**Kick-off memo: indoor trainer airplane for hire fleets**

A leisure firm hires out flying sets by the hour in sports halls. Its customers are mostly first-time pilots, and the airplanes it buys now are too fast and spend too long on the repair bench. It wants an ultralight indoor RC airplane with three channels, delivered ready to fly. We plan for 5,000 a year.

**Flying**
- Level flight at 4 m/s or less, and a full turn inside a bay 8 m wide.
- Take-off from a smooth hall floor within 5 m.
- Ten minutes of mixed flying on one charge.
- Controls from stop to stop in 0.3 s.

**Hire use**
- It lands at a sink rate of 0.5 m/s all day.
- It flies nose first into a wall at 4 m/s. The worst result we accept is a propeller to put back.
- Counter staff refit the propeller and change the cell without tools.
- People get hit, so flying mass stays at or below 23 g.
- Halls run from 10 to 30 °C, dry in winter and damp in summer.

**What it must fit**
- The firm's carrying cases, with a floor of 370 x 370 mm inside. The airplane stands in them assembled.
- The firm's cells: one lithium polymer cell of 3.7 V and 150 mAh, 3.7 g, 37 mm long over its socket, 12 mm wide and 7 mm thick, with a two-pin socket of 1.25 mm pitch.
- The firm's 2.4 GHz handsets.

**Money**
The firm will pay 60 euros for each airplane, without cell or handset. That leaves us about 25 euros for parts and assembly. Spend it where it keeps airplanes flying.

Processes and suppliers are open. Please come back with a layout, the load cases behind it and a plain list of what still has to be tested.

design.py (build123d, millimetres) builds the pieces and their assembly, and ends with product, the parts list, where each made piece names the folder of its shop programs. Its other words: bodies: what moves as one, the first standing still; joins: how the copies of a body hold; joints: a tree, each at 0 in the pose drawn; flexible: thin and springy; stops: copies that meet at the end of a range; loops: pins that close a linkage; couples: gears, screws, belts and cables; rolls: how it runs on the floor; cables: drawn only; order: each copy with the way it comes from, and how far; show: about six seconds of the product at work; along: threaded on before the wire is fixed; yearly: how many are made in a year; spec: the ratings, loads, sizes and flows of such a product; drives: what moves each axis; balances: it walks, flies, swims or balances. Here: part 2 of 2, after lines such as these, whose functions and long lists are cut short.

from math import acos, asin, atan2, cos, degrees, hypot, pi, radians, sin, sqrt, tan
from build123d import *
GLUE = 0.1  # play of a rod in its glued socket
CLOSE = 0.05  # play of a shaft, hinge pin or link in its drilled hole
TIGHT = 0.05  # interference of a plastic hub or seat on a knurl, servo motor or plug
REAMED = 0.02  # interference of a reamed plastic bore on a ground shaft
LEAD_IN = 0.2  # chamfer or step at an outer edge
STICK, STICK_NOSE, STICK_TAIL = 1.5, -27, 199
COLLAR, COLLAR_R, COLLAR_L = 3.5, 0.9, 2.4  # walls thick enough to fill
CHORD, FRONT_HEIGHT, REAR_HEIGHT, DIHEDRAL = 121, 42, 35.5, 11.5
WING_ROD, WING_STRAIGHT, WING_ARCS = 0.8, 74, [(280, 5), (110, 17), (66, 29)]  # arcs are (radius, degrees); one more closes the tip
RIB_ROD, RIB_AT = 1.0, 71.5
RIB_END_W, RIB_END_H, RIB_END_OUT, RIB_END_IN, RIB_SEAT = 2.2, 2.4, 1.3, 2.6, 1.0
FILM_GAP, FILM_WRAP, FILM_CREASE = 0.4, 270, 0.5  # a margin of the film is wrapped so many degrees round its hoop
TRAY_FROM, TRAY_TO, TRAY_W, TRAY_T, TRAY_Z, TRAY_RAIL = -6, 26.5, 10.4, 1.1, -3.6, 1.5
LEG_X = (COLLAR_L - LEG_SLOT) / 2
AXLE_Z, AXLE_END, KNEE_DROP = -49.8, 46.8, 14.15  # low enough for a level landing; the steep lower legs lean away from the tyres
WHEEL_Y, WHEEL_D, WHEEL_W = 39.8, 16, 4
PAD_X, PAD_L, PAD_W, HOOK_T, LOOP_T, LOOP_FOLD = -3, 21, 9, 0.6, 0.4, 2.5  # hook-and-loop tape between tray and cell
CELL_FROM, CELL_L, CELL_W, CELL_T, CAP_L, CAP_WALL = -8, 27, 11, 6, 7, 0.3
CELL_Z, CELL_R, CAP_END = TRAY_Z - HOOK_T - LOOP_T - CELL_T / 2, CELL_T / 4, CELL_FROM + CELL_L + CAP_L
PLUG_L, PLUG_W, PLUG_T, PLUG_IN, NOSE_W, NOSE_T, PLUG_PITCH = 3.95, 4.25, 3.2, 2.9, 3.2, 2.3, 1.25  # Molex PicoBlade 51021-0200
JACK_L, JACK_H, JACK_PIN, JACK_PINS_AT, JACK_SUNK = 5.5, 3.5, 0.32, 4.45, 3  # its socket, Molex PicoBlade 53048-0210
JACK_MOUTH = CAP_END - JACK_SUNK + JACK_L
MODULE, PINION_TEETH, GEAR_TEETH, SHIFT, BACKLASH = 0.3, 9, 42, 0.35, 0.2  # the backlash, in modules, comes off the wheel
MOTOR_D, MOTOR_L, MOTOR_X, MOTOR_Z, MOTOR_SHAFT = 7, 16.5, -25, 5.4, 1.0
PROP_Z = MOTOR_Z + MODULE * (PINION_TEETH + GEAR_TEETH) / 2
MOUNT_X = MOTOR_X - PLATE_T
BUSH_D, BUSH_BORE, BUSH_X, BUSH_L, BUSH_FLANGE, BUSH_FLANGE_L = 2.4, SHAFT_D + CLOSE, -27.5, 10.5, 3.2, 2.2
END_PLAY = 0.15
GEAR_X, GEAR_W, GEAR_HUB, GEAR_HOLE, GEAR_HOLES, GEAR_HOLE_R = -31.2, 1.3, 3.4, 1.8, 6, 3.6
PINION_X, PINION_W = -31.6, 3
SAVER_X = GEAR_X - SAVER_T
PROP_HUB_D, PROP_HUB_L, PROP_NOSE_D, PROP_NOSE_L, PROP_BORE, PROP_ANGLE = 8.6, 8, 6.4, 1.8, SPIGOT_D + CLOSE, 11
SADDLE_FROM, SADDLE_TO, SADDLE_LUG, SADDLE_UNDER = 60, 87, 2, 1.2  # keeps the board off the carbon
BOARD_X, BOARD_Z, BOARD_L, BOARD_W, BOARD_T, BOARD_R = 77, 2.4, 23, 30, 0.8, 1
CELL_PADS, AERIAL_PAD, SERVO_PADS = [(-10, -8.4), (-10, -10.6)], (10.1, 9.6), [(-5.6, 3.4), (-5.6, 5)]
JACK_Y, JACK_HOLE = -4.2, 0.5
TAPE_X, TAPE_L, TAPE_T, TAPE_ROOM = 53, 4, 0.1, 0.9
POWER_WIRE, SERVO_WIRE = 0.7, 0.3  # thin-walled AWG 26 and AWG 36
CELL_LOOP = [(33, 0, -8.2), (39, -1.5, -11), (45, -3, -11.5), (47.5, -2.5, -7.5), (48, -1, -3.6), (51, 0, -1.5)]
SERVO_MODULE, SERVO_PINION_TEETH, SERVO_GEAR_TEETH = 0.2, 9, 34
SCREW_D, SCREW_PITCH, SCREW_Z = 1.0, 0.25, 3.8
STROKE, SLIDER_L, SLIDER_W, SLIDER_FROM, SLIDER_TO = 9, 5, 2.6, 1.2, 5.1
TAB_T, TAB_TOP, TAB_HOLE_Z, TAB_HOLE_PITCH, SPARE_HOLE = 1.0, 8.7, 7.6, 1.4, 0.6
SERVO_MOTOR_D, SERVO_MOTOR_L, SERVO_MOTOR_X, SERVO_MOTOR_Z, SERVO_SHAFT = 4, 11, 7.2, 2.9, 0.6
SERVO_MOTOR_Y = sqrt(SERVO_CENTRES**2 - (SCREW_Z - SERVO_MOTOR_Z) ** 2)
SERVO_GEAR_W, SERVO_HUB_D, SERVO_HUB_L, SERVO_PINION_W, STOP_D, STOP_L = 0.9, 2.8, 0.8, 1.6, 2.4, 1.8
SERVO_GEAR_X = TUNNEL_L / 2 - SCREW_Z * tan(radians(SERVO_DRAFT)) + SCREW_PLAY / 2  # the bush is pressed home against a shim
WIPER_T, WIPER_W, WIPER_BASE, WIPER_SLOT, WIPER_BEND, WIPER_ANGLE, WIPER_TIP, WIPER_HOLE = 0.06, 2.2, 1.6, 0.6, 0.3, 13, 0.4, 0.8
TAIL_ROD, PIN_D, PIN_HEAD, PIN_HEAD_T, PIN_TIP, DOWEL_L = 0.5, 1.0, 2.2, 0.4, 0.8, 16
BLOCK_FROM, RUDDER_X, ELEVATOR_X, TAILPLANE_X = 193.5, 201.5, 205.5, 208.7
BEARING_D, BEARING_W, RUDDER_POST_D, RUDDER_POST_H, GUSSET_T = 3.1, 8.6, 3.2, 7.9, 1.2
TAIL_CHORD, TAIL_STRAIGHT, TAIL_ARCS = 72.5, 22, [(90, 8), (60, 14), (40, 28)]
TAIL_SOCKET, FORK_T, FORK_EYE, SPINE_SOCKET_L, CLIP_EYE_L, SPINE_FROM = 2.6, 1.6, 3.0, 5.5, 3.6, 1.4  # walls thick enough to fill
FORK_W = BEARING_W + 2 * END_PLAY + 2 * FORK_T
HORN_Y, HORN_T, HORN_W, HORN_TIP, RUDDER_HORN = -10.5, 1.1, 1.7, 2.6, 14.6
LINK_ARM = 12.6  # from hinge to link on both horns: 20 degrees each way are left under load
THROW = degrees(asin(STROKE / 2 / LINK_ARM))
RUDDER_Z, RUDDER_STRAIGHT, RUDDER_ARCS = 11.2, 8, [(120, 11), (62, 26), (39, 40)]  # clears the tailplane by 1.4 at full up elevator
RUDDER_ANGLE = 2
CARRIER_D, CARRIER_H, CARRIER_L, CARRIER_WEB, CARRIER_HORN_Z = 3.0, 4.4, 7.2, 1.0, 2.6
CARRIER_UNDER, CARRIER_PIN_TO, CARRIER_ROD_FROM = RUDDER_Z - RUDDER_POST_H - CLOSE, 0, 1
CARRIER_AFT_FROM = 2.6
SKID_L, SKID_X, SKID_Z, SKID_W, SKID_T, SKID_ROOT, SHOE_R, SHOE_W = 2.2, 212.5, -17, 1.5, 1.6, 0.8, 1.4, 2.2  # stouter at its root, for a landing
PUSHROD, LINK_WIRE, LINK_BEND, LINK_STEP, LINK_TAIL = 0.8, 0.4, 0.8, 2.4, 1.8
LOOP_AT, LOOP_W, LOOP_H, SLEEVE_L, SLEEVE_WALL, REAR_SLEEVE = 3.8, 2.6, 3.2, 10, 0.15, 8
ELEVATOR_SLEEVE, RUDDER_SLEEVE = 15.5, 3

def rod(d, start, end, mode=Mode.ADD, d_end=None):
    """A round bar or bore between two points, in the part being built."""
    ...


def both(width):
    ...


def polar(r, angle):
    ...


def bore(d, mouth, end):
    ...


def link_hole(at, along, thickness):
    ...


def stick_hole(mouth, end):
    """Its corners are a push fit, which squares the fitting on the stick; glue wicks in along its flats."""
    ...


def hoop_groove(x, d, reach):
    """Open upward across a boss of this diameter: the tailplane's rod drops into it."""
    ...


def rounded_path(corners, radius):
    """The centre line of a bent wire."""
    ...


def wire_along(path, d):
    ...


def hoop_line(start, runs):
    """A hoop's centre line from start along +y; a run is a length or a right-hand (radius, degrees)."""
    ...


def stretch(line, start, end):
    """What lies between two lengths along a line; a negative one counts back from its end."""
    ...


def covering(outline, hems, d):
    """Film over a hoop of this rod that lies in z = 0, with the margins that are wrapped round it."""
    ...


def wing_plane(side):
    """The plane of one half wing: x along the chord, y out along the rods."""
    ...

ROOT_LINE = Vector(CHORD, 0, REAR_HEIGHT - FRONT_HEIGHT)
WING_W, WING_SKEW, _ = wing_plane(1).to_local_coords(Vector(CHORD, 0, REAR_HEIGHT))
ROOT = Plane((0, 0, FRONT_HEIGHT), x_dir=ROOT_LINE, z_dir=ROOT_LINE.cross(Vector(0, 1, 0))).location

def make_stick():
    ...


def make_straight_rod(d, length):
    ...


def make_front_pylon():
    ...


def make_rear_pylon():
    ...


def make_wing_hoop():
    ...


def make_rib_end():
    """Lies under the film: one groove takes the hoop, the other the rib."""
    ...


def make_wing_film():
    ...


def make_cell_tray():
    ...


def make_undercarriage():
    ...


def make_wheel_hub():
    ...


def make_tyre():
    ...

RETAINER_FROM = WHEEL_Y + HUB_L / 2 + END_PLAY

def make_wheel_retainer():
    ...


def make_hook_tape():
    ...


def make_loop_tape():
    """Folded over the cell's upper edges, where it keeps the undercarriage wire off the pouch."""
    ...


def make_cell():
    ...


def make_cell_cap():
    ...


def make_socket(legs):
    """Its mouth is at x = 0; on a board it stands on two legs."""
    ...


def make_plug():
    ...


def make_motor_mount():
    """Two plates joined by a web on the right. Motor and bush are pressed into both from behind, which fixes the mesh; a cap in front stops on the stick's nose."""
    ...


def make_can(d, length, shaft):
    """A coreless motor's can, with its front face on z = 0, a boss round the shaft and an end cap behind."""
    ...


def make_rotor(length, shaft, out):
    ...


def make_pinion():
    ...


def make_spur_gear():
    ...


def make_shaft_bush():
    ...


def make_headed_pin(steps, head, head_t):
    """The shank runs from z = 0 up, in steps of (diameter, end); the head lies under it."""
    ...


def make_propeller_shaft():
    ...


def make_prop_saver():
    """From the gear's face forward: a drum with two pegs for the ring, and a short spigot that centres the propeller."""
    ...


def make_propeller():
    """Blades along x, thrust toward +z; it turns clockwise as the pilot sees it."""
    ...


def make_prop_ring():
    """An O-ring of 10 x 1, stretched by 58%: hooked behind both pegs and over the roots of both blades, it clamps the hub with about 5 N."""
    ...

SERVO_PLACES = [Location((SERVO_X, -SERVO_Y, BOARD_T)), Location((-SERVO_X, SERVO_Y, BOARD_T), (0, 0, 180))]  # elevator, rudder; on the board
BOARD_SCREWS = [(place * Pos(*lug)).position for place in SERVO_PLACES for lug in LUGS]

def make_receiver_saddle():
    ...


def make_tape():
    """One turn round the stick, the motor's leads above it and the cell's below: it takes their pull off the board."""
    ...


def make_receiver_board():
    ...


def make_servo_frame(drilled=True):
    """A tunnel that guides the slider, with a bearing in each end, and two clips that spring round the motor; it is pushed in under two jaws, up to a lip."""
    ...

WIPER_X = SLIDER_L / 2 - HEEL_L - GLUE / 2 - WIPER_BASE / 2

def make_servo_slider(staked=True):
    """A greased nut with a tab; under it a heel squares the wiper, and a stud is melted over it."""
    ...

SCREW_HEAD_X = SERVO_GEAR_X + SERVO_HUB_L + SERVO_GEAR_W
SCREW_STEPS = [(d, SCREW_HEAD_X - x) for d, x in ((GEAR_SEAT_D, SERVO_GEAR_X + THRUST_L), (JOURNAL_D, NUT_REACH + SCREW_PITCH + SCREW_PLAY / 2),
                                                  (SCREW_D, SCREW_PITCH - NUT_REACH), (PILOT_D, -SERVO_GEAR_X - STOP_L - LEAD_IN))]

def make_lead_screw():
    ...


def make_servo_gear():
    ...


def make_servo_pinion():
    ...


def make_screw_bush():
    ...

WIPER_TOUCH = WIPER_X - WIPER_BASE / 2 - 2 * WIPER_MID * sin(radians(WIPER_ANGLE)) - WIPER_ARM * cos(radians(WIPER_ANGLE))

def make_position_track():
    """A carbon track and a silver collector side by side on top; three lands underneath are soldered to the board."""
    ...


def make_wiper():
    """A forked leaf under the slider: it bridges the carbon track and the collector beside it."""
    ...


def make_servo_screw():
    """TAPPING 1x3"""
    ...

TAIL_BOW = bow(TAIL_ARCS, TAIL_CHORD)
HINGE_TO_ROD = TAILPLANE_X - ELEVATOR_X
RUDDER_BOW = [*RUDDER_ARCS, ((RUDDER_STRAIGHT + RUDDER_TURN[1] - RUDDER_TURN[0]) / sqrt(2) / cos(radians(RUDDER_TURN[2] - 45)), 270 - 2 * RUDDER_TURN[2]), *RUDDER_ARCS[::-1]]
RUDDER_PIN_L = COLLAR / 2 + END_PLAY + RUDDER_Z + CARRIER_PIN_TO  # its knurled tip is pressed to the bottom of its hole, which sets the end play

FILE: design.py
RUDDER_PIN_STEPS = [(PIN_D, COLLAR / 2 + END_PLAY + RUDDER_POST_H), (PIN_TIP, RUDDER_PIN_L)]
ELEVATOR_PIN_FROM, PIN_SEAT = FORK_W / 2 - DOWEL_L, PIN_D - REAMED / 2  # a light press, which ABS bears


def make_tail_block():
    """From the rudder's pivot: a socket for the stick, an upright bearing for the rudder and a cross bearing for the elevator."""
    hinge = ELEVATOR_X - RUDDER_X
    with BuildPart() as block:
        with BuildSketch(Plane.YZ.offset(BLOCK_FROM - RUDDER_X)):
            RectangleRounded(COLLAR, COLLAR, COLLAR_R)
        extrude(amount=ELEVATOR_X - BLOCK_FROM - BEARING_D / 4)
        rod(BEARING_D, (hinge, -BEARING_W / 2, 0), (hinge, BEARING_W / 2, 0))
        rod(RUDDER_POST_D + LEAD_IN, (0, 0, 0), (0, 0, RUDDER_POST_H), d_end=RUDDER_POST_D - LEAD_IN)
        with BuildSketch():  # gussets from the socket out to the cross bearing
            root, tip = COLLAR / 2 - LEAD_IN, BEARING_W / 2 - LEAD_IN
            Polygon((BLOCK_FROM - RUDDER_X, -root), (hinge, -tip), (hinge, tip), (BLOCK_FROM - RUDDER_X, root), align=None)
        extrude(amount=GUSSET_T / 2, both=True)
        fillet([edge for edge in block.edges(Select.NEW).filter_by(Axis.X) if edge.length > BEARING_W], LEAD_IN)
        bore(PIN_D + CLOSE, (0, 0, -COLLAR / 2), (0, 0, RUDDER_POST_H))
        bore(PIN_D + CLOSE, (hinge, -BEARING_W / 2, 0), (hinge, BEARING_W / 2, 0))
        stick_hole(BLOCK_FROM - RUDDER_X, STICK_TAIL - RUDDER_X)
    return block.part


SHOE_AT = (SKID_X - BLOCK_FROM + SKID_L / 2, SKID_Z)


def make_tail_skid():
    with BuildPart() as skid:
        with BuildSketch(Plane.YZ):
            RectangleRounded(COLLAR, COLLAR, COLLAR_R)
        extrude(amount=SKID_L / 2, both=True)
        with BuildSketch(Plane.XZ):
            Polygon((-SKID_L / 2, -STICK), (-SKID_L / 2, -COLLAR / 2 - SKID_ROOT), (SHOE_AT[0], SKID_Z - SKID_W / 2), (SHOE_AT[0], SKID_Z + SKID_W / 2),
                    (SKID_L / 2, -COLLAR / 2 - GLUE), (SKID_L / 2, -STICK), align=None)
        extrude(amount=SKID_T / 2, both=True)
        rod(2 * SHOE_R, (SHOE_AT[0], -SHOE_W / 2, SKID_Z), (SHOE_AT[0], SHOE_W / 2, SKID_Z))
        stick_hole(*both(SKID_L))
    return skid.part


def make_elevator_pin():
    """ISO2338 1x16"""
    with BuildPart() as dowel:
        rod(PIN_D, (0, 0, 0), (0, 0, DOWEL_L))
        chamfer(dowel.edges().filter_by(GeomType.CIRCLE), PIN_D / 10)
    return dowel.part


def make_elevator_carrier():
    """From the hinge: a fork round the tail block with the pin pressed through it, a cross socket for both ends of the hoop and a socket for the spine."""
    with BuildPart() as carrier:
        rod(TAIL_SOCKET, (HINGE_TO_ROD, -FORK_W / 2 - LEAD_IN, 0), (HINGE_TO_ROD, FORK_W / 2 + LEAD_IN, 0))
        rod(TAIL_SOCKET - GLUE / 2, (HINGE_TO_ROD, 0, 0), (HINGE_TO_ROD + SPINE_SOCKET_L, 0, 0))
        with BuildSketch(Plane.XZ.offset(FORK_W / 2 - FORK_T), Plane.XZ.offset(-FORK_W / 2)):
            Circle(FORK_EYE / 2)
            Rectangle(HINGE_TO_ROD, TAIL_SOCKET - 2 * LEAD_IN, align=(Align.MIN, Align.CENTER))
        extrude(amount=FORK_T)
        bore(PIN_SEAT, (0, -FORK_W / 2, 0), (0, FORK_W / 2, 0))
        for side in (1, -1):
            bore(TAIL_ROD + GLUE, (HINGE_TO_ROD, side * (FORK_W / 2 + LEAD_IN), 0), (HINGE_TO_ROD, side * SPINE_FROM, 0))
        bore(TAIL_ROD + GLUE, (HINGE_TO_ROD + SPINE_SOCKET_L, 0, 0), (HINGE_TO_ROD + SPINE_FROM, 0, 0))
    return carrier.part


def make_elevator_horn():
    """An arm over the hinge pin, with a hub that reaches to the fork and a foot that reaches back to the hoop."""
    reach = -HORN_Y - FORK_W / 2
    with BuildPart() as horn:
        with BuildSketch(Plane.XZ):
            Circle(FORK_EYE / 2)
            Rectangle(HORN_W, LINK_ARM, align=(Align.CENTER, Align.MIN))
            Rectangle(HINGE_TO_ROD, HORN_W, align=(Align.MIN, Align.CENTER))
            with Locations((0, LINK_ARM), (HINGE_TO_ROD, 0)):
                Circle(HORN_TIP / 2)
        extrude(amount=HORN_T / 2, both=True)
        rod(FORK_EYE, (0, HORN_T / 2, 0), (0, reach, 0), d_end=FORK_EYE - GLUE)
        rod(HORN_TIP, (HINGE_TO_ROD, 0, 0), (HINGE_TO_ROD, reach / 2, 0))
        bore(PIN_D + CLOSE, (0, reach, 0), (0, ELEVATOR_PIN_FROM - HORN_Y - GLUE, 0))
        hoop_groove(HINGE_TO_ROD, HORN_TIP, reach)
        link_hole((0, 0, LINK_ARM), (0, 1, 0), HORN_T)
    return horn.part


def make_spine_clip():
    with BuildPart() as clip:
        rod(TAIL_SOCKET + LEAD_IN, (0, -CLIP_EYE_L / 2, 0), (0, CLIP_EYE_L / 2, 0))
        rod(TAIL_SOCKET, (0, 0, 0), (-SPINE_SOCKET_L, 0, 0))
        hoop_groove(0, TAIL_SOCKET + LEAD_IN, CLIP_EYE_L)
        bore(TAIL_ROD + GLUE, (-SPINE_SOCKET_L, 0, 0), (-SPINE_FROM, 0, 0))
    return clip.part


def tailplane_line():
    end = TAIL_STRAIGHT - SPINE_FROM
    return hoop_line((0, SPINE_FROM), [end, *TAIL_BOW, 2 * TAIL_STRAIGHT, *TAIL_BOW, end])


def make_tailplane_hoop():
    return wire_along(tailplane_line(), TAIL_ROD)


def tailplane_panel():
    """The film within the hoop, and its hems, which leave out horn, carrier and clip."""
    line, tee, clip = tailplane_line(), TAIL_SOCKET / 2 + FILM_GAP + LEAD_IN, CLIP_EYE_L / 2 + FILM_GAP
    clear = -HORN_Y + HORN_T
    start, middle = clear - SPINE_FROM, line.length / 2
    rim = stretch(line, start, -start)
    with BuildSketch() as outline:
        with BuildLine():
            add(rim)
            Polyline(rim @ 1, (tee, -clear), (tee, clear), rim @ 0)
        make_face()
        with Locations((0, 0), (TAIL_CHORD, 0)):
            Rectangle(2 * (SPINE_SOCKET_L + FILM_GAP), 2 * clip, mode=Mode.SUBTRACT)
    return outline.sketch, [stretch(line, start, middle - clip), stretch(line, middle + clip, -start)]


def make_tailplane_film():
    return covering(*tailplane_panel(), TAIL_ROD)


def make_rudder_carrier():
    """From the corner where the hoop's ends would meet: a socket up, a socket aft, the pin's seat below and the horn to the right."""
    with BuildPart() as carrier:
        rod(CARRIER_D, (0, 0, -CARRIER_UNDER), (0, 0, CARRIER_H))
        rod(TAIL_SOCKET, (0, 0, 0), (CARRIER_L, 0, 0), d_end=TAIL_SOCKET - GLUE)
        with BuildSketch(Plane.XY):
            Polygon((0, -CARRIER_WEB / 2 - GLUE), (CARRIER_L, -CARRIER_WEB / 2), (CARRIER_L, CARRIER_WEB / 2), (0, CARRIER_WEB / 2 + GLUE), align=None)
        web = extrude(amount=CARRIER_H, mode=Mode.PRIVATE)
        add(split(web, Plane((CARRIER_L - LEAD_IN, 0, 0), z_dir=(-CARRIER_H, 0, -CARRIER_L + CARRIER_D / 4)), mode=Mode.PRIVATE))
        with BuildSketch(Plane.XY.offset(CARRIER_HORN_Z)):
            with Locations((0, RUDDER_HORN / 2)):
                Rectangle(HORN_W, RUDDER_HORN)
            SlotArc(Edge.make_line((0, LINK_ARM), (0, RUDDER_HORN)), HORN_TIP)
        extrude(amount=HORN_T / 2, both=True)
        for y in (LINK_ARM, RUDDER_HORN):
            link_hole((0, y, CARRIER_HORN_Z), (0, 0, 1), HORN_T)
        bore(PIN_TIP - TIGHT, (0, 0, -CARRIER_UNDER), (0, 0, CARRIER_PIN_TO))
        bore(TAIL_ROD + GLUE, (0, 0, CARRIER_H), (0, 0, CARRIER_ROD_FROM))
        bore(TAIL_ROD + GLUE, (CARRIER_L, 0, 0), (CARRIER_AFT_FROM, 0, 0))
    return carrier.part


def make_rudder_pin():
    return make_headed_pin(RUDDER_PIN_STEPS, PIN_HEAD, PIN_HEAD_T)


def rudder_line():
    return hoop_line((0, CARRIER_ROD_FROM), [RUDDER_STRAIGHT - CARRIER_ROD_FROM, *RUDDER_BOW, RUDDER_STRAIGHT - CARRIER_AFT_FROM])


def make_rudder_hoop():
    return wire_along(rudder_line(), TAIL_ROD)


def rudder_panel():
    """The film within the hoop, cut across at the carrier, and its hem."""
    cut = CARRIER_L + TAIL_SOCKET
    rim = stretch(rudder_line(), cut - CARRIER_ROD_FROM, CARRIER_AFT_FROM - cut)
    with BuildSketch() as outline:
        with BuildLine():
            add(rim)
            Line(rim @ 1, rim @ 0)
        make_face()
    return outline.sketch, [rim]


def make_rudder_film():
    return covering(*rudder_panel(), TAIL_ROD)


# ---------------------------------------------------------------- pushrods

def servo_link_corners(sleeve_at):
    """A Z bend through the slider's tab, and a shank that runs aft into the sleeve."""
    return [(-LINK_TAIL, -LINK_STEP / 2, 0), (0, -LINK_STEP / 2, 0), (0, LINK_STEP / 2, 0), (sleeve_at + SLEEVE_L, LINK_STEP / 2, 0)]


def horn_link_corners():
    """A shank out of the sleeve, a loop to trim its length, and a Z bend through the horn."""
    y, top = LINK_STEP / 2, LINK_STEP / 2 + LOOP_H
    return [(-REAR_SLEEVE - SLEEVE_L, y, 0), (-LOOP_AT - LOOP_W, y, 0), (-LOOP_AT - LOOP_W, top, 0), (-LOOP_AT, top, 0), (-LOOP_AT, y, 0), (0, y, 0), (0, -y, 0), (LINK_TAIL, -y, 0)]


def make_elevator_link():
    return wire_along(rounded_path(servo_link_corners(ELEVATOR_SLEEVE), LINK_BEND), LINK_WIRE)


def make_rudder_link():
    return wire_along(rounded_path(servo_link_corners(RUDDER_SLEEVE), LINK_BEND), LINK_WIRE)


def make_horn_link():
    return wire_along(rounded_path(horn_link_corners(), LINK_BEND), LINK_WIRE)


ROD_OVER_WIRE = (PUSHROD + LINK_WIRE) / 2


def make_sleeve():
    """Heat-shrink tube, shrunk round the wire on its axis and the pushrod above it."""
    with BuildPart() as sleeve:
        for wall, mode in ((SLEEVE_WALL, Mode.ADD), (GLUE / 5, Mode.SUBTRACT)):
            wire, bar = LINK_WIRE / 2 + wall, PUSHROD / 2 + wall
            slope = degrees(asin((bar - wire) / ROD_OVER_WIRE))
            (y0, z0), (y1, z1) = polar(wire, -slope), polar(bar, -slope)
            with BuildSketch(Plane.YZ):
                with BuildLine():
                    ThreePointArc((-y0, z0), (0, -wire), (y0, z0))
                    ThreePointArc((y1, ROD_OVER_WIRE + z1), (0, ROD_OVER_WIRE + bar), (-y1, ROD_OVER_WIRE + z1))
                    for side in (1, -1):
                        Line((side * y0, z0), (side * y1, ROD_OVER_WIRE + z1))
                make_face()
            extrude(amount=SLEEVE_L, dir=(1, 0, 0), mode=mode)
    return sleeve.part


def linkage(tab, tab_side, horn, horn_side, sleeve_at):
    """Places of a pushrod's wires, sleeves and rod between two holes, and the rod's length; the sides are those on which the wires lie."""
    start, end = Vector(tab) + Vector(tab_side) * LINK_STEP / 2, Vector(horn) + Vector(horn_side) * LINK_STEP / 2
    along, length = (end - start).normalized(), (end - start).length
    line = Plane(start, x_dir=along, z_dir=along.cross(Vector(0, 1, 0))).location
    wire_at = lambda spot, side: Plane(spot, x_dir=along, z_dir=along.cross(Vector(side))).location * Pos(0, -LINK_STEP / 2)
    return {"servo link": wire_at(start, tab_side), "horn link": wire_at(end, horn_side),
            "sleeves": [line * Pos(sleeve_at), line * Pos(length - REAR_SLEEVE - SLEEVE_L)],
            "rod": line * Pos(sleeve_at, 0, ROD_OVER_WIRE), "length": length - REAR_SLEEVE - sleeve_at, "along": along}


# ---------------------------------------------------------------- assembly

# It stands on both wheels and the skid.
BASE_RUN, BASE_RISE = SKID_X - LEG_X, SKID_Z - AXLE_Z
PITCH = degrees(atan2(BASE_RISE, BASE_RUN) + asin((WHEEL_D / 2 - SHOE_R) / hypot(BASE_RUN, BASE_RISE)))
AIR = Pos(0, 0, WHEEL_D / 2 - AXLE_Z * cos(radians(PITCH)) + LEG_X * sin(radians(PITCH))) * Rot(0, PITCH, 0)


def at(x, y, z):
    """An airframe point, as the aircraft stands."""
    return list((AIR * Pos(x, y, z)).position)


def way(x, y, z):
    return list((Rot(0, PITCH, 0) * Pos(x, y, z)).position)


def forward(x, z, turn=0):
    """The place of a piece whose z axis points forward and whose x axis points up, turned toward the right wing."""
    return AIR * Plane((x, 0, z), x_dir=(0, 0, 1), z_dir=(-1, 0, 0)).location * Rot(0, 0, turn)


def aft(x, z, turn=0):
    return AIR * Plane((x, 0, z), x_dir=(0, 0, 1), z_dir=(1, 0, 0)).location * Rot(0, 0, turn)


BOARD = Pos(BOARD_X, 0, BOARD_Z)
MOTOR_JACK = BOARD * Pos(-BOARD_L / 2, JACK_Y, BOARD_T + JACK_H / 2)
SERVOS = [AIR * BOARD * place for place in SERVO_PLACES]
SLIDERS_AT = [0, LINK_ARM * sin(radians(RUDDER_ANGLE))]
TABS = [(BOARD * place * Pos(x, 0, TAB_HOLE_Z)).position for place, x in zip(SERVO_PLACES, SLIDERS_AT)]
RUDDER = Pos(RUDDER_X, 0, RUDDER_Z) * Rot(0, 0, RUDDER_ANGLE)
HORN_HOLES = [Vector(ELEVATOR_X, HORN_Y, LINK_ARM), (RUDDER * Pos(0, LINK_ARM, CARRIER_HORN_Z)).position]
ELEVATOR_ROD = linkage(TABS[0], (0, 1, 0), HORN_HOLES[0], (0, -1, 0), ELEVATOR_SLEEVE)
RUDDER_ROD = linkage(TABS[1], (0, -1, 0), HORN_HOLES[1], (0, 0, 1), RUDDER_SLEEVE)
WINGS = [(AIR * wing_plane(side).location, side) for side in (-1, 1)]
MESH = Vector(0, SERVO_MOTOR_Y, SERVO_MOTOR_Z - SCREW_Z)


def on_screw(x, sense=1):
    return Plane((x, 0, SCREW_Z), x_dir=MESH, z_dir=(sense, 0, 0)).location


def on_servo_motor(x):
    return Plane((x, SERVO_MOTOR_Y, SERVO_MOTOR_Z), x_dir=MESH, z_dir=(1, 0, 0)).location


if __name__ == "__main__":
    wing_hoop, rib_end = make_wing_hoop(), make_rib_end()
    rib = make_straight_rod(RIB_ROD, WING_W - RIB_SEAT)
    hub, tyre, retainer = make_wheel_hub(), make_tyre(), make_wheel_retainer()
    servo_frame, slider, lead_screw, wiper, track = make_servo_frame(), make_servo_slider(), make_lead_screw(), make_wiper(), make_position_track()
    servo_gear, servo_pinion, screw_bush, servo_screw = make_servo_gear(), make_servo_pinion(), make_screw_bush(), make_servo_screw()
    servo_pinion_x = SERVO_GEAR_X + SERVO_HUB_L + (SERVO_GEAR_W - SERVO_PINION_W) / 2
    servo_can = make_can(SERVO_MOTOR_D, SERVO_MOTOR_L, SERVO_SHAFT)
    servo_rotor = make_rotor(SERVO_MOTOR_L, SERVO_SHAFT, servo_pinion_x + SERVO_PINION_W + LEAD_IN - SERVO_MOTOR_X)
    horn_link, sleeve = make_horn_link(), make_sleeve()
    ribs = [wing * Pos(0, RIB_AT) * Rot(90 - 90 * side, 0, 0) for wing, side in WINGS]
    assembly = Compound(children=[
        AIR * make_stick(),  # Stick-1
        AIR * make_front_pylon(),  # Front pylon-1
        AIR * Pos(CHORD) * make_rear_pylon(),  # Rear pylon-1
        AIR * ROOT * Pos(GLUE / 4) * make_straight_rod(WING_ROD, ROOT_LINE.length - GLUE / 2),  # Centre rib-1
        *[wing * wing_hoop for wing, _ in WINGS],  # Wing hoop
        *[place * Pos(RIB_SEAT / 2, 0, (WING_ROD - RIB_ROD) / 2) * rib for place in ribs],  # Outer rib
        *[place * end * rib_end for place in ribs for end in (Pos(), Pos(WING_W) * Rot(0, 0, 180))],  # Rib end
        AIR * ROOT * make_wing_film(),  # Wing film-1
        AIR * make_cell_tray(),  # Cell tray-1
        AIR * Pos(LEG_X) * make_undercarriage(),  # Undercarriage-1
        *[AIR * Pos(LEG_X, side * WHEEL_Y, AXLE_Z) * Rot(90, 0, 0) * hub for side in (-1, 1)],  # Wheel hub
        *[AIR * Pos(LEG_X, side * WHEEL_Y, AXLE_Z) * Rot(90, 0, 0) * tyre for side in (-1, 1)],  # Tyre
        *[AIR * Pos(LEG_X, side * RETAINER_FROM, AXLE_Z) * Rot(-90 * side, 0, 0) * retainer for side in (-1, 1)],  # Wheel retainer
        AIR * Pos(PAD_X, 0, TRAY_Z) * make_hook_tape(),  # Hook tape-1
        AIR * Pos(PAD_X, 0, CELL_Z) * make_loop_tape(),  # Loop tape-1
        AIR * Pos(CELL_FROM, 0, CELL_Z) * make_cell(),  # Cell-1
        AIR * Pos(CELL_FROM + CELL_L, 0, CELL_Z) * make_cell_cap(),  # Cell cap-1
        AIR * Pos(JACK_MOUTH, 0, CELL_Z) * Rot(0, 0, 180) * make_socket(legs=False),  # Cell socket-1
        AIR * Pos(JACK_MOUTH, 0, CELL_Z) * Rot(0, 0, 180) * make_plug(),  # Cell plug-1
        AIR * Pos(MOUNT_X) * make_motor_mount(),  # Motor mount-1
        forward(MOTOR_X, MOTOR_Z) * make_can(MOTOR_D, MOTOR_L, MOTOR_SHAFT),  # Motor-1
        forward(MOTOR_X, MOTOR_Z) * make_rotor(MOTOR_L, MOTOR_SHAFT, MOTOR_X - PINION_X),  # Motor rotor-1
        aft(PINION_X, MOTOR_Z, 180) * make_pinion(),  # Pinion-1
        aft(BUSH_X, PROP_Z) * make_shaft_bush(),  # Shaft bush-1
        forward(BUSH_X + BUSH_L, PROP_Z) * make_propeller_shaft(),  # Propeller shaft-1
        aft(GEAR_X, PROP_Z, 180) * make_spur_gear(),  # Spur gear-1
        forward(GEAR_X, PROP_Z, PROP_ANGLE) * make_prop_saver(),  # Prop saver-1
        forward(SAVER_X, PROP_Z, PROP_ANGLE) * make_propeller(),  # Propeller-1
        forward(SAVER_X, PROP_Z, PROP_ANGLE) * make_prop_ring(),  # Prop ring-1
        AIR * Pos(SADDLE_FROM) * make_receiver_saddle(),  # Receiver saddle-1
        AIR * Pos(TAPE_X) * make_tape(),  # Tape-1
        AIR * BOARD * make_receiver_board(),  # Receiver board-1
        AIR * MOTOR_JACK * make_socket(legs=True),  # Motor socket-1
        AIR * MOTOR_JACK * make_plug(),  # Motor plug-1
        *[servo * Pos(WIPER_TOUCH) * track for servo in SERVOS],  # Position track
        *[servo * servo_frame for servo in SERVOS],  # Servo frame
        *[servo * Pos(x) * slider for servo, x in zip(SERVOS, SLIDERS_AT)],  # Servo slider
        *[servo * Pos(x + WIPER_X, 0, SLIDER_FROM - WIPER_T) * Rot(0, 0, 180) * wiper for servo, x in zip(SERVOS, SLIDERS_AT)],  # Wiper
        *[servo * on_screw(SCREW_HEAD_X, -1) * lead_screw for servo in SERVOS],  # Lead screw
        *[servo * on_screw(SERVO_GEAR_X) * servo_gear for servo in SERVOS],  # Servo gear
        *[servo * on_screw(-SERVO_GEAR_X, -1) * screw_bush for servo in SERVOS],  # Screw bush
        *[servo * on_servo_motor(SERVO_MOTOR_X) * servo_can for servo in SERVOS],  # Servo motor
        *[servo * on_servo_motor(SERVO_MOTOR_X) * servo_rotor for servo in SERVOS],  # Servo rotor
        *[servo * on_servo_motor(servo_pinion_x) * servo_pinion for servo in SERVOS],  # Servo pinion
        *[AIR * BOARD * Pos(p.X, p.Y, 0) * Rot(180, 0, 0) * servo_screw for p in BOARD_SCREWS],  # Servo screw
        AIR * Pos(BLOCK_FROM - SKID_L / 2) * make_tail_skid(),  # Tail skid-1
        AIR * Pos(RUDDER_X) * make_tail_block(),  # Tail block-1
        AIR * Pos(ELEVATOR_X, ELEVATOR_PIN_FROM) * Rot(-90, 0, 0) * make_elevator_pin(),  # Elevator pin-1
        AIR * Pos(ELEVATOR_X) * make_elevator_carrier(),  # Elevator carrier-1
        AIR * Pos(ELEVATOR_X, HORN_Y) * make_elevator_horn(),  # Elevator horn-1
        AIR * Pos(TAILPLANE_X) * make_tailplane_hoop(),  # Tailplane hoop-1
        AIR * Pos(TAILPLANE_X + SPINE_FROM) * make_straight_rod(TAIL_ROD, TAIL_CHORD - 2 * SPINE_FROM),  # Tailplane spine-1
        AIR * Pos(TAILPLANE_X + TAIL_CHORD) * make_spine_clip(),  # Spine clip-1
        AIR * Pos(TAILPLANE_X) * make_tailplane_film(),  # Tailplane film-1
        AIR * RUDDER * Pos(0, 0, CARRIER_PIN_TO - RUDDER_PIN_L) * make_rudder_pin(),  # Rudder pin-1
        AIR * RUDDER * make_rudder_carrier(),  # Rudder carrier-1
        AIR * RUDDER * Rot(90, 0, 0) * make_rudder_hoop(),  # Rudder hoop-1
        AIR * RUDDER * Rot(90, 0, 0) * make_rudder_film(),  # Rudder film-1
        AIR * ELEVATOR_ROD["rod"] * make_straight_rod(PUSHROD, ELEVATOR_ROD["length"]),  # Elevator pushrod-1
        AIR * RUDDER_ROD["rod"] * make_straight_rod(PUSHROD, RUDDER_ROD["length"]),  # Rudder pushrod-1
        AIR * ELEVATOR_ROD["servo link"] * make_elevator_link(),  # Elevator link-1
        AIR * RUDDER_ROD["servo link"] * make_rudder_link(),  # Rudder link-1
        *[AIR * link["horn link"] * horn_link for link in (ELEVATOR_ROD, RUDDER_ROD)],  # Horn link
        *[AIR * place * sleeve for link in (ELEVATOR_ROD, RUDDER_ROD) for place in link["sleeves"]],  # Sleeve
    ])


def made(name, material, finish, **more):
    return {name: {"folder": name.lower().replace(" ", "_"), "material": material, "finish": finish, **more}}


def carbon(name, what, grams, **more):
    """Stock of 2,000 MPa, cut to length; the hoops stay sprung at 1,100 MPa or less."""
    return {name: {"bought": f"pultruded carbon {what}", "material": "carbon fibre", "finish": "#2a2a2e plastic", "grams": grams, **more}}


BLACK, NATURAL = "black plastic", "#ece8d8 plastic"
MOTOR = "coreless DC motor 7 x 16, 3.7 V 4 W"
SERVO_MOTOR = "coreless DC motor 4 x 11, 3.7 V 0.9 W, 15 ohm, 70,000 rpm"
CELL = "protected lithium polymer cell 3.7 V 150 mAh 25C, with its protection board and a 1.25 mm socket in the cap"
CONTROLS = {"elevator": 1, "rudder": 2}  # the servo, horn link and pair of sleeves that each has
SERVO_AXES = [way(1, 0, 0), way(-1, 0, 0)]


def on_servo(n, x, y, z):
    return list((SERVOS[n - 1] * Pos(x, y, z)).position)


def control_bodies(name, n):
    return {f"{name} slider": [f"Servo slider-{n}", f"Wiper-{n}"],
            f"{name} screw": [f"Lead screw-{n}", f"Servo gear-{n}", f"Screw bush-{n}"],
            f"{name} rotor": [f"Servo rotor-{n}", f"Servo pinion-{n}"],
            f"{name} pushrod": [f"{name.title()} pushrod-1", f"{name.title()} link-1", f"Horn link-{n}", f"Sleeve-{2 * n - 1}", f"Sleeve-{2 * n}"]}


def control_joins(name, n):
    pushrod, front, rear = f"{name.title()} pushrod-1", f"Sleeve-{2 * n - 1}", f"Sleeve-{2 * n}"
    return [[f"Servo slider-{n}", f"Wiper-{n}", "stake"], [f"Servo gear-{n}", f"Lead screw-{n}", "press"], [f"Screw bush-{n}", f"Lead screw-{n}", "press"],
            [f"Servo pinion-{n}", f"Servo rotor-{n}", "press"], [f"Servo motor-{n}", f"Servo frame-{n}", "press"], [f"Position track-{n}", "Receiver board-1", "solder"],
            [front, pushrod, "glue"], [front, f"{name.title()} link-1", "glue"], [rear, pushrod, "glue"], [rear, f"Horn link-{n}", "glue"]]

def control_joints(name, n):
    axis, stands = SERVO_AXES[n - 1], SLIDERS_AT[n - 1]
    return [{"name": f"{name} servo", "type": "slide", "on": "frame", "moves": f"{name} slider", "at": on_servo(n, stands, 0, SCREW_Z), "axis": axis, "range": [-STROKE / 2 - stands, STROKE / 2 - stands]},
            {"name": f"{name} screw", "type": "hinge", "on": "frame", "moves": f"{name} screw", "at": on_servo(n, 0, 0, SCREW_Z), "axis": axis},
            {"name": f"{name} motor", "type": "hinge", "on": "frame", "moves": f"{name} rotor", "at": on_servo(n, SERVO_MOTOR_X, SERVO_MOTOR_Y, SERVO_MOTOR_Z), "axis": axis},
            {"name": f"{name} link", "type": "ball", "on": f"{name} slider", "moves": f"{name} pushrod", "at": at(*TABS[n - 1]), "axis": way(1, 0, 0), "range": [-2, 2]}]


def control_couples(name, n):
    return [{"follows": f"{name} screw", "drive": f"{name} servo", "ratio": -360 / SCREW_PITCH, "between": [f"Lead screw-{n}", f"Servo slider-{n}"]},
            {"follows": f"{name} motor", "drive": f"{name} screw", "ratio": -SERVO_GEAR_TEETH / SERVO_PINION_TEETH, "between": [f"Servo pinion-{n}", f"Servo gear-{n}"]}]


def for_controls(what):
    return [item for name, n in CONTROLS.items() for item in what(name, n)]


def put(copies, side=None, travel=None, **how):
    step = {"put": [copies] if isinstance(copies, str) else copies, **how}
    return {**step, "from": list(side), "travel": travel} if side else step


AFT, AHEAD, ABOVE, BELOW, LEFT, RIGHT = way(1, 0, 0), way(-1, 0, 0), way(0, 0, 1), way(0, 0, -1), [0, -1, 0], [0, 1, 0]


def servo_steps(name, n):
    gear_end, bush_end = SERVO_AXES[n - 1], SERVO_AXES[2 - n]
    return [{"group": f"{name} nut", "steps": [put(f"Servo slider-{n}"), put(f"Wiper-{n}", BELOW, 4)]},
            {"group": f"{name} screw", "steps": [put(f"Lead screw-{n}"), put(f"Servo gear-{n}", bush_end, 22)]},
            {"group": f"{name} motor", "steps": [put([f"Servo motor-{n}", f"Servo rotor-{n}"]), put(f"Servo pinion-{n}", gear_end, 5)]},
            {"group": f"{name} servo", "steps": [put(f"Servo frame-{n}"), put(f"@{name} nut", BELOW, 12), put(f"@{name} screw", gear_end, 22),
                                                 put(f"Screw bush-{n}", bush_end, 5), put(f"@{name} motor", bush_end, 22)]}]


def pushrod_steps(name, n):
    along = (ELEVATOR_ROD, RUDDER_ROD)[n - 1]["along"]
    return [put([f"{name.title()} link-1", f"Horn link-{n}"], in_place="threaded"), put(f"Sleeve-{2 * n - 1}", way(*along), 12),
            put(f"Sleeve-{2 * n}", way(*-along), 12), put(f"{name.title()} pushrod-1", way(*-along), 120)]


def wing_steps(n, side):
    plane = wing_plane(side)
    over = plane.z_dir * side
    return [put(f"Wing hoop-{n}", way(*plane.y_dir), 10), put([f"Rib end-{2 * n - 1}", f"Rib end-{2 * n}"], way(*-over), 6),
            put(f"Outer rib-{n}", way(*over), 6)]


def cable(d, colour, *points):
    """A lead along airframe points."""
    spots = [Vector(p) for p in points]
    return {"d": d, "finish": f"{colour} plastic", "through": [
        ["frame", at(*p), way(*(spots[min(k + 1, len(spots) - 1)] - spots[max(k - 1, 0)]).normalized())] for k, p in enumerate(spots)]}


def on_board(spot, z):
    return BOARD_X + spot[0], spot[1], BOARD_Z + z


def twisted(points, turns, apart, side):
    """Points of one wire of a pair that is twisted along a run."""
    run, spots = Edge.make_spline([Vector(p) for p in points]), []
    for k in range(4 * turns + 1):
        share = k / (4 * turns)
        across = Plane(run @ share, x_dir=(run % share).cross(Vector(0, 1, 0)), z_dir=run % share)
        spots.append(across.from_local_coords((*polar(apart / 2, 90 * (k - side)), 0)))
    return spots


def motor_leads():
    back, over = MOTOR_X + MOTOR_L, (STICK + TAPE_ROOM) / 2
    plug = lambda x, side: (MOTOR_JACK * Pos(PLUG_IN - PLUG_L - x, side * PLUG_PITCH / 2)).position
    return [cable(POWER_WIRE, colour, (back, side * MOTOR_D / 4, MOTOR_Z), (back + 2, side * MOTOR_D / 4, MOTOR_Z),
                  *twisted([(-1, 2.2, 5.4), (TAPE_X - 3, 0, 1.4)], 6, POWER_WIRE, side), *[(x, side * POWER_WIRE / 2, over) for x in (TAPE_X, TAPE_X + TAPE_L)],
                  (SADDLE_FROM, -2.4 + side / 2, 3.6), plug(1.2, side), plug(0, side))
            for colour, side in (("red", 1), ("blue", -1))]


def cell_leads():
    under = -(STICK + TAPE_ROOM) / 2
    return [cable(POWER_WIRE, colour, (JACK_MOUTH + PLUG_L - PLUG_IN, side * PLUG_PITCH / 2, CELL_Z), *twisted(CELL_LOOP, 3, POWER_WIRE, side),
                  *[(x, side * POWER_WIRE / 2, under) for x in (TAPE_X, TAPE_X + TAPE_L)], (SADDLE_FROM + 1, -2.2 + side / 2, -3),
                  on_board((pad[0] - 0.8, pad[1] + 0.8), -3.2), on_board(pad, 0))
            for colour, side, pad in zip(("red", "black"), (1, -1), CELL_PADS)]


def cell_tabs():
    """From the cell's poles to the contacts of its socket."""
    return [cable(POWER_WIRE, colour, (CAP_END - CAP_L, y, CELL_Z), (CAP_END - JACK_SUNK, y, CELL_Z)) for colour, y in zip(("black", "red"), both(PLUG_PITCH))]


def servo_leads(name, n):
    local = lambda *point: (BOARD * SERVO_PLACES[n - 1] * Pos(*point)).position
    back = SERVO_MOTOR_X - SERVO_MOTOR_L
    return [cable(SERVO_WIRE, colour, local(back, y, SERVO_MOTOR_Z), local(back - 1.8, y, SERVO_MOTOR_Z - 0.7), local(x, y, 0))
            for colour, (x, y) in zip(("red", "blue"), SERVO_PADS)]


def aerial():
    x, y, z = on_board(AERIAL_PAD, BOARD_T)
    return cable(SERVO_WIRE, "grey", (x, y, z), (x + 1.2, y + 0.2, z + 1.2), (x + 8, y + 2.5, z + 0.8), (x + 16, y + 7, z))


def glued(host, *copies):
    return [[copy, host, "glue"] for copy in copies]


product = {
    "name": "Black Flyer V1.1 ultralight indoor RC airplane",
    "yearly": 5000,
    "pieces": {
        **carbon("Stick", "bar 1.5 x 1.5, 226 long", 0.79),
        **carbon("Centre rib", "rod 0.8, 121 long", 0.1),
        **carbon("Wing hoop", "rod 0.8, 384 long, sprung to a bow", 0.3, flexible=True),
        **carbon("Outer rib", "rod 1.0, 120 long", 0.15),
        **carbon("Tailplane hoop", "rod 0.5, 360 long, sprung to an oval", 0.11, flexible=True),
        **carbon("Tailplane spine", "rod 0.5, 70 long", 0.02),
        **carbon("Rudder hoop", "rod 0.5, 228 long, sprung to a loop", 0.07, flexible=True),
        **carbon("Elevator pushrod", "rod 0.8, 104 long", 0.08),
        **carbon("Rudder pushrod", "rod 0.8, 114.5 long", 0.09),
        **made("Front pylon", "ABS", BLACK),
        **made("Rear pylon", "ABS", BLACK),
        **made("Rib end", "ABS", BLACK),
        **made("Cell tray", "ABS", BLACK),
        **made("Motor mount", "PA6", BLACK),
        **made("Prop saver", "acetal (POM)", BLACK),
        **made("Receiver saddle", "ABS", BLACK),
        **made("Tail skid", "ABS", BLACK),
        **made("Tail block", "ABS", BLACK),
        **made("Elevator carrier", "ABS", BLACK),
        **made("Elevator horn", "ABS", BLACK),
        **made("Spine clip", "ABS", BLACK),
        **made("Rudder carrier", "PA6", BLACK),
        **made("Wheel hub", "ABS", "#d8d8dc plastic"),
        **made("Tyre", "foam", "black rubber"),
        **made("Wing film", "PET", "clear", flexible=True, set=True),
        **made("Tailplane film", "PET", "clear", flexible=True, set=True),
        **made("Rudder film", "PET", "clear", flexible=True, set=True),
        **made("Propeller", "PA6", "#f47a0c plastic"),
        **made("Pinion", "PA6", "white plastic"),
        **made("Spur gear", "acetal (POM)", "#eee6e4 plastic"),
        **made("Shaft bush", "brass C360", "brass"),
        **made("Propeller shaft", "stainless steel 304", "stainless steel"),
        **made("Rudder pin", "stainless steel 304", "stainless steel"),
        **made("Undercarriage", "spring steel", "blackened steel"),
        **made("Elevator link", "spring steel", "steel"),
        **made("Rudder link", "spring steel", "steel"),
        **made("Horn link", "spring steel", "steel"),
        **made("Receiver board", "FR4", "green plastic"),
        **made("Servo frame", "PA6", NATURAL),
        **made("Servo slider", "PA6", NATURAL, set=True, threads=[{"male": False, "d": SCREW_D, "pitch": SCREW_PITCH, "from": [-SLIDER_L / 2, 0, SCREW_Z], "to": [SLIDER_L / 2, 0, SCREW_Z]}]),
        **made("Lead screw", "stainless steel 304", "stainless steel", threads=[{"male": True, "d": SCREW_D, "pitch": SCREW_PITCH, "from": [0, 0, SCREW_STEPS[2][1]], "to": [0, 0, SCREW_STEPS[1][1] + SCREW_PITCH]}]),
        **made("Servo gear", "acetal (POM)", "#e6e2b8 plastic"),
        **made("Servo pinion", "PA6", "white plastic"),
        **made("Screw bush", "acetal (POM)", NATURAL),
        **made("Wiper", "phosphor bronze", "bronze", flexible=True),
        "Motor": {"bought": MOTOR, "material": "steel", "finish": "nickel steel", "grams": 2.7},
        "Motor rotor": {"bought": MOTOR, "material": "steel", "finish": "steel", "grams": 0.12},
        "Servo motor": {"bought": SERVO_MOTOR, "material": "steel", "finish": "nickel steel", "grams": 0.6},
        "Servo rotor": {"bought": SERVO_MOTOR, "material": "steel", "finish": "steel", "grams": 0.02},
        "Cell": {"bought": CELL, "finish": "#dcdcdc plastic", "grams": 3.3},
        "Cell cap": {"bought": CELL, "material": "ABS", "finish": "#3a3a40 plastic", "grams": 0.3},
        "Cell socket": {"bought": CELL, "material": "PA6", "finish": "white plastic", "grams": 0.06},
        "Cell plug": {"bought": "Molex PicoBlade plug 51021-0200, contacts for AWG 26, 2.5 A", "material": "PA6", "finish": "white plastic", "grams": 0.04},
        "Motor socket": {"bought": "Molex PicoBlade socket 53048-0210, 2.5 A", "material": "PA6", "finish": NATURAL, "grams": 0.07},
        "Motor plug": {"bought": "Molex PicoBlade plug 51021-0200, contacts for AWG 26, 2.5 A", "material": "PA6", "finish": "white plastic", "grams": 0.04},
        "Hook tape": {"bought": "thin self-adhesive hook tape 9 x 21", "material": "PA6", "finish": "white plastic", "grams": 0.04, "flexible": True},
        "Loop tape": {"bought": "thin self-adhesive loop tape 15 x 21", "material": "fabric", "finish": "white plastic", "grams": 0.05, "flexible": True},
        "Tape": {"bought": "adhesive tape 4 wide", "material": "PET", "finish": "white plastic", "grams": 0.005, "flexible": True},
        "Servo screw": {"bought": "TAPPING 1x3"},
        "Elevator pin": {"bought": "ISO2338 1x16"},
        "Position track": {"bought": "linear carbon resistor element 10k with silver collector, 10 mm travel, for surface mounting", "material": "FR4", "finish": BLACK, "grams": 0.01},
        "Prop ring": {"bought": "rubber band, O-ring 10 x 1, NBR 70", "material": "rubber", "finish": "black rubber", "grams": 0.03, "flexible": True},
        "Sleeve": {"bought": "heat-shrink tube 1.5, 10 long", "material": "polyolefin", "finish": BLACK, "grams": 0.01},
        "Wheel retainer": {"bought": "heat-shrink tube 1.2, 5 long", "material": "polyolefin", "finish": BLACK, "grams": 0.005},
    },
    "bodies": {
        "frame": ["Stick-1"],
        "propeller": ["Propeller shaft-1", "Spur gear-1", "Prop saver-1", "Propeller-1", "Prop ring-1"],
        "motor rotor": ["Motor rotor-1", "Pinion-1"],
        "left wheel": ["Wheel hub-1", "Tyre-1"],
        "right wheel": ["Wheel hub-2", "Tyre-2"],
        "elevator": ["Elevator carrier-1", "Elevator pin-1", "Elevator horn-1", "Tailplane hoop-1", "Tailplane spine-1", "Spine clip-1", "Tailplane film-1"],
        "rudder": ["Rudder carrier-1", "Rudder pin-1", "Rudder hoop-1", "Rudder film-1"],
        **control_bodies("elevator", 1),
        **control_bodies("rudder", 2),
    },
    "joins": [
        *glued("Stick-1", "Motor mount-1", "Front pylon-1", "Cell tray-1", "Receiver saddle-1", "Rear pylon-1", "Tail skid-1", "Tail block-1", "Tape-1"),
        *glued("Front pylon-1", "Cell tray-1", "Undercarriage-1", "Centre rib-1", "Wing hoop-1", "Wing hoop-2"),
        *glued("Rear pylon-1", "Centre rib-1", "Wing hoop-1", "Wing hoop-2"),
        *glued("Wing hoop-1", "Rib end-1", "Rib end-2", "Wing film-1"),
        *glued("Wing hoop-2", "Rib end-3", "Rib end-4", "Wing film-1"),
        *glued("Centre rib-1", "Wing film-1"),
        *glued("Outer rib-1", "Rib end-1", "Rib end-2", "Wing film-1"),
        *glued("Outer rib-2", "Rib end-3", "Rib end-4", "Wing film-1"),
        *glued("Cell tray-1", "Undercarriage-1", "Hook tape-1"),
        *glued("Cell-1", "Loop tape-1", "Cell cap-1"),
        *glued("Cell cap-1", "Cell socket-1"),
        *glued("Hook tape-1", "Loop tape-1"),  # hook and loop: the cell peels off, and is moved to set the balance
        *glued("Undercarriage-1", "Wheel retainer-1", "Wheel retainer-2"),
        *glued("Wheel hub-1", "Tyre-1"),
        *glued("Wheel hub-2", "Tyre-2"),
        *glued("Receiver saddle-1", "Receiver board-1"),
        *glued("Elevator carrier-1", "Tailplane hoop-1", "Tailplane spine-1"),
        *glued("Elevator horn-1", "Elevator pin-1", "Elevator carrier-1", "Tailplane hoop-1"),
        *glued("Spine clip-1", "Tailplane hoop-1", "Tailplane spine-1"),
        *glued("Tailplane film-1", "Tailplane hoop-1", "Tailplane spine-1"),
        *glued("Rudder carrier-1", "Rudder hoop-1"),
        *glued("Rudder hoop-1", "Rudder film-1"),
        ["Motor-1", "Motor mount-1", "press"], ["Shaft bush-1", "Motor mount-1", "press"], ["Elevator pin-1", "Elevator carrier-1", "press"], ["Rudder pin-1", "Rudder carrier-1", "press"],
        ["Pinion-1", "Motor rotor-1", "press"], ["Spur gear-1", "Propeller shaft-1", "press"], ["Prop saver-1", "Propeller shaft-1", "press"],
        ["Prop ring-1", "Prop saver-1", "tie"], ["Prop ring-1", "Propeller-1", "tie"],
        ["Cell plug-1", "Cell socket-1", "press"], ["Motor plug-1", "Motor socket-1", "press"],  # friction locks, pulled by hand
        ["Motor socket-1", "Receiver board-1", "solder"],
        *for_controls(control_joins),
    ],
    "joints": [
        {"name": "propeller", "type": "hinge", "on": "frame", "moves": "propeller", "at": at(BUSH_X, 0, PROP_Z), "axis": way(-1, 0, 0)},
        {"name": "motor", "type": "hinge", "on": "frame", "moves": "motor rotor", "at": at(MOTOR_X, 0, MOTOR_Z), "axis": way(-1, 0, 0)},
        {"name": "elevator", "type": "hinge", "on": "frame", "moves": "elevator", "at": at(ELEVATOR_X, 0, 0), "axis": [0, 1, 0], "range": [-THROW, THROW]},
        {"name": "rudder", "type": "hinge", "on": "frame", "moves": "rudder", "at": at(RUDDER_X, 0, RUDDER_POST_H / 2), "axis": way(0, 0, 1), "range": [-THROW - RUDDER_ANGLE, THROW - RUDDER_ANGLE]},
        {"name": "left wheel", "type": "hinge", "on": "frame", "moves": "left wheel", "at": at(LEG_X, -WHEEL_Y, AXLE_Z), "axis": [0, 1, 0]},
        {"name": "right wheel", "type": "hinge", "on": "frame", "moves": "right wheel", "at": at(LEG_X, WHEEL_Y, AXLE_Z), "axis": [0, 1, 0]},
        *for_controls(control_joints),
    ],
    "loops": [{"between": [f"{name} pushrod", name], "type": "ball", "at": at(*HORN_HOLES[n - 1]), "axis": way(1, 0, 0)} for name, n in CONTROLS.items()],
    "couples": [
        {"follows": "motor", "drive": "propeller", "ratio": -GEAR_TEETH / PINION_TEETH, "between": ["Pinion-1", "Spur gear-1"]},
        *for_controls(control_couples),
    ],
    "stops": [{"joint": f"{name} servo", "at": end - SLIDERS_AT[n - 1], "between": [f"Servo slider-{n}", f"Servo frame-{n}"]} for name, n in CONTROLS.items() for end in both(STROKE)],
    # Propeller: the motor has 0.62 mN m/A and 1.48 ohm; cell, fuses, shunt and leads add 0.45 ohm. Through 9:42, full throttle is 1.1 A, 5,400 rpm and 0.25 N of thrust,
    # with 3.5 W at the motor and 1.8 W of heat, which keeps its can under 90 C in the nylon mount; level flight at 3 m/s takes 1.3 mN m and 0.5 A; the peak is stall, at 1.9 A; rated is the torque at 0.64 A, which the heat limit lets run on.
    # Servos: 0.12 mN m at stall through 9:34; thread, cocked nut, thrust rings and journals, all greased, take 0.46 N mm a newton.
    # That is 0.9 N at stall (0.65 N dry) and 50 mm/s at 0.3 N; the tailplane asks 0.2 N at 5 m/s, and 0.35 N in the slipstream.
    "drives": [
        {"joint": "propeller", "by": ["Motor-1", "Motor rotor-1"], "rated": 0.0016, "peak": 0.005, "speed": 36000},
        *[{"joint": f"{name} servo", "by": [f"Servo motor-{n}", f"Servo rotor-{n}"], "rated": 0.3, "peak": 0.55, "speed": 50} for name, n in CONTROLS.items()],
    ],
    "balances": True,
    "rolls": {"along": [-1, 0, 0], "wheels": [["left wheel", "Tyre-1"], ["right wheel", "Tyre-2"]]},
    "order": [
        *for_controls(servo_steps),
        {"group": "receiver", "steps": [put("Receiver board-1"), put(["Position track-1", "Position track-2"], ABOVE, 3), put("Motor socket-1", ABOVE, 5),
                                        put("@elevator servo", ABOVE, 12), put("@rudder servo", ABOVE, 12), put([f"Servo screw-{k + 1}" for k in range(len(BOARD_SCREWS))], BELOW, 5)]},
        {"group": "motor", "steps": [put(["Motor-1", "Motor rotor-1"]), put("Pinion-1", AHEAD, 6)]},
        {"group": "drive", "steps": [put("Motor mount-1"), put("Shaft bush-1", AFT, 14), put("@motor", AFT, 20),
                                     put("Propeller shaft-1", AFT, 28), put("Spur gear-1", AHEAD, 16), put("Prop saver-1", AHEAD, 14)]},
        {"group": "fin", "steps": [put("Rudder carrier-1"), put("Rudder hoop-1", in_place="threaded"), put("Rudder film-1", LEFT, 10)]},
        {"group": "tail", "steps": [put("Tail block-1"), put("Elevator carrier-1", AFT, 8), put("Elevator pin-1", LEFT, 20), put("Elevator horn-1", LEFT, 5),
                                    put("Tailplane spine-1", AFT, 8), put("Spine clip-1", AFT, 8), put("Tailplane hoop-1", in_place="threaded"),
                                    put("Tailplane film-1", ABOVE, 20), put("@fin", ABOVE, 10), put("Rudder pin-1", BELOW, 15)]},
        {"group": "cell", "steps": [put(["Cell-1", "Cell cap-1", "Cell socket-1"]), put("Loop tape-1", ABOVE, 6)]},
        {"group": "left wheel", "steps": [put("Wheel hub-1"), put("Tyre-1", LEFT, 6)]},
        {"group": "right wheel", "steps": [put("Wheel hub-2"), put("Tyre-2", RIGHT, 6)]},
        put("Stick-1"), put("Rear pylon-1", AFT, 85), put("Receiver saddle-1", AHEAD, 120), put("Cell tray-1", AHEAD, 58), put("Undercarriage-1", ABOVE, 58), put("Front pylon-1", AHEAD, 36),
        put("Tail skid-1", AFT, 12), put("@tail", AFT, 12), put("@receiver", ABOVE, 15),
        *for_controls(pushrod_steps),
        put("@drive", AHEAD, 22), put("Motor plug-1", AHEAD, 4), put("Tape-1", in_place="wound"),
        put("@left wheel", LEFT, 12), put("@right wheel", RIGHT, 12), put("Wheel retainer-1", LEFT, 8), put("Wheel retainer-2", RIGHT, 8),
        put("Centre rib-1", ABOVE, 5), *wing_steps(1, -1), *wing_steps(2, 1), put("Wing film-1", ABOVE, 40),
        put("Propeller-1", AHEAD, 12), put("Prop ring-1", in_place="wound"),
        put("Hook tape-1", BELOW, 6), put("@cell", BELOW, 10), put("Cell plug-1", AFT, 6),
    ],
    "show": [
        {"move": {"rudder servo": 4}, "seconds": 0.6},
        {"move": {"rudder servo": -4.9}, "seconds": 0.8},
        {"move": {"rudder servo": -SLIDERS_AT[1], "elevator servo": 0.5}, "seconds": 0.7},  # on the floor the tailplane has room for 3 degrees down
        {"move": {"elevator servo": -4.4}, "seconds": 0.8},
        {"move": {"elevator servo": 0, "propeller": 720}, "seconds": 1},
        {"move": {"propeller": 3600, "roll": 200, "elevator servo": -2}, "seconds": 2.2, "steady": True},
    ],
    # One rail: the cell, 3.7 V, 1.3 A at full throttle and 2.3 A with all three motors stalled, reaches J1 by the red and black pair (AWG 26, plug of 2.5 A),
    # and the rest through the resettable fuse F1; its plug is the only switch.
    # It feeds the controller U2, the lamp D2 and both position tracks; U1 makes 3.3 V, 15 mA, for the radio U3.
    # Propeller motor, 1.1 A (1.3 A on a full cell), 1.9 A stalled: transistor Q1 and diode D1, by the red and blue pair (AWG 26) and the socket J2 (2.5 A).
    # Its own resettable fuse F2 holds 1.5 A and opens on a short in the motor or its leads; U2 sees a blocked propeller at the shunt R9.
    # Elevator and rudder motors, 0.1 A each, 0.25 A stalled: bridges Q2 to Q5 and Q6 to Q9, by their own leads on the pads M1 and M2.
    # Position of each slider: its wiper on the tracks RV1 and RV2, read by U2. Aerial: a wire on TP2, free at its other end.
    # U2's program is loaded at the pad TP1 and is not designed here. It has to stop the motors when the signal is lost,
    # and the propeller when the cell falls to 3 V or the shunt shows over 1.5 A for half a second.
    # From the shunt's current it also has to hold the propeller motor's mean heat over 40 s to 0.6 W.
    "cables": [*motor_leads(), *cell_tabs(), *cell_leads(), *for_controls(servo_leads), aerial()],
    "spec": {"grams": 20, "volts": 3.7, "size": [328, 332, None],
             "hot": {f"Position track-{n}": 25 for n in CONTROLS.values()},  # 1.4 mW each: they stay at room temperature
             "work": [{"drive": f"{name} servo", "by": "motor", "out": name, "travel": 40, "newtons": 2.7, "rated": 0.3} for name in CONTROLS]},
}
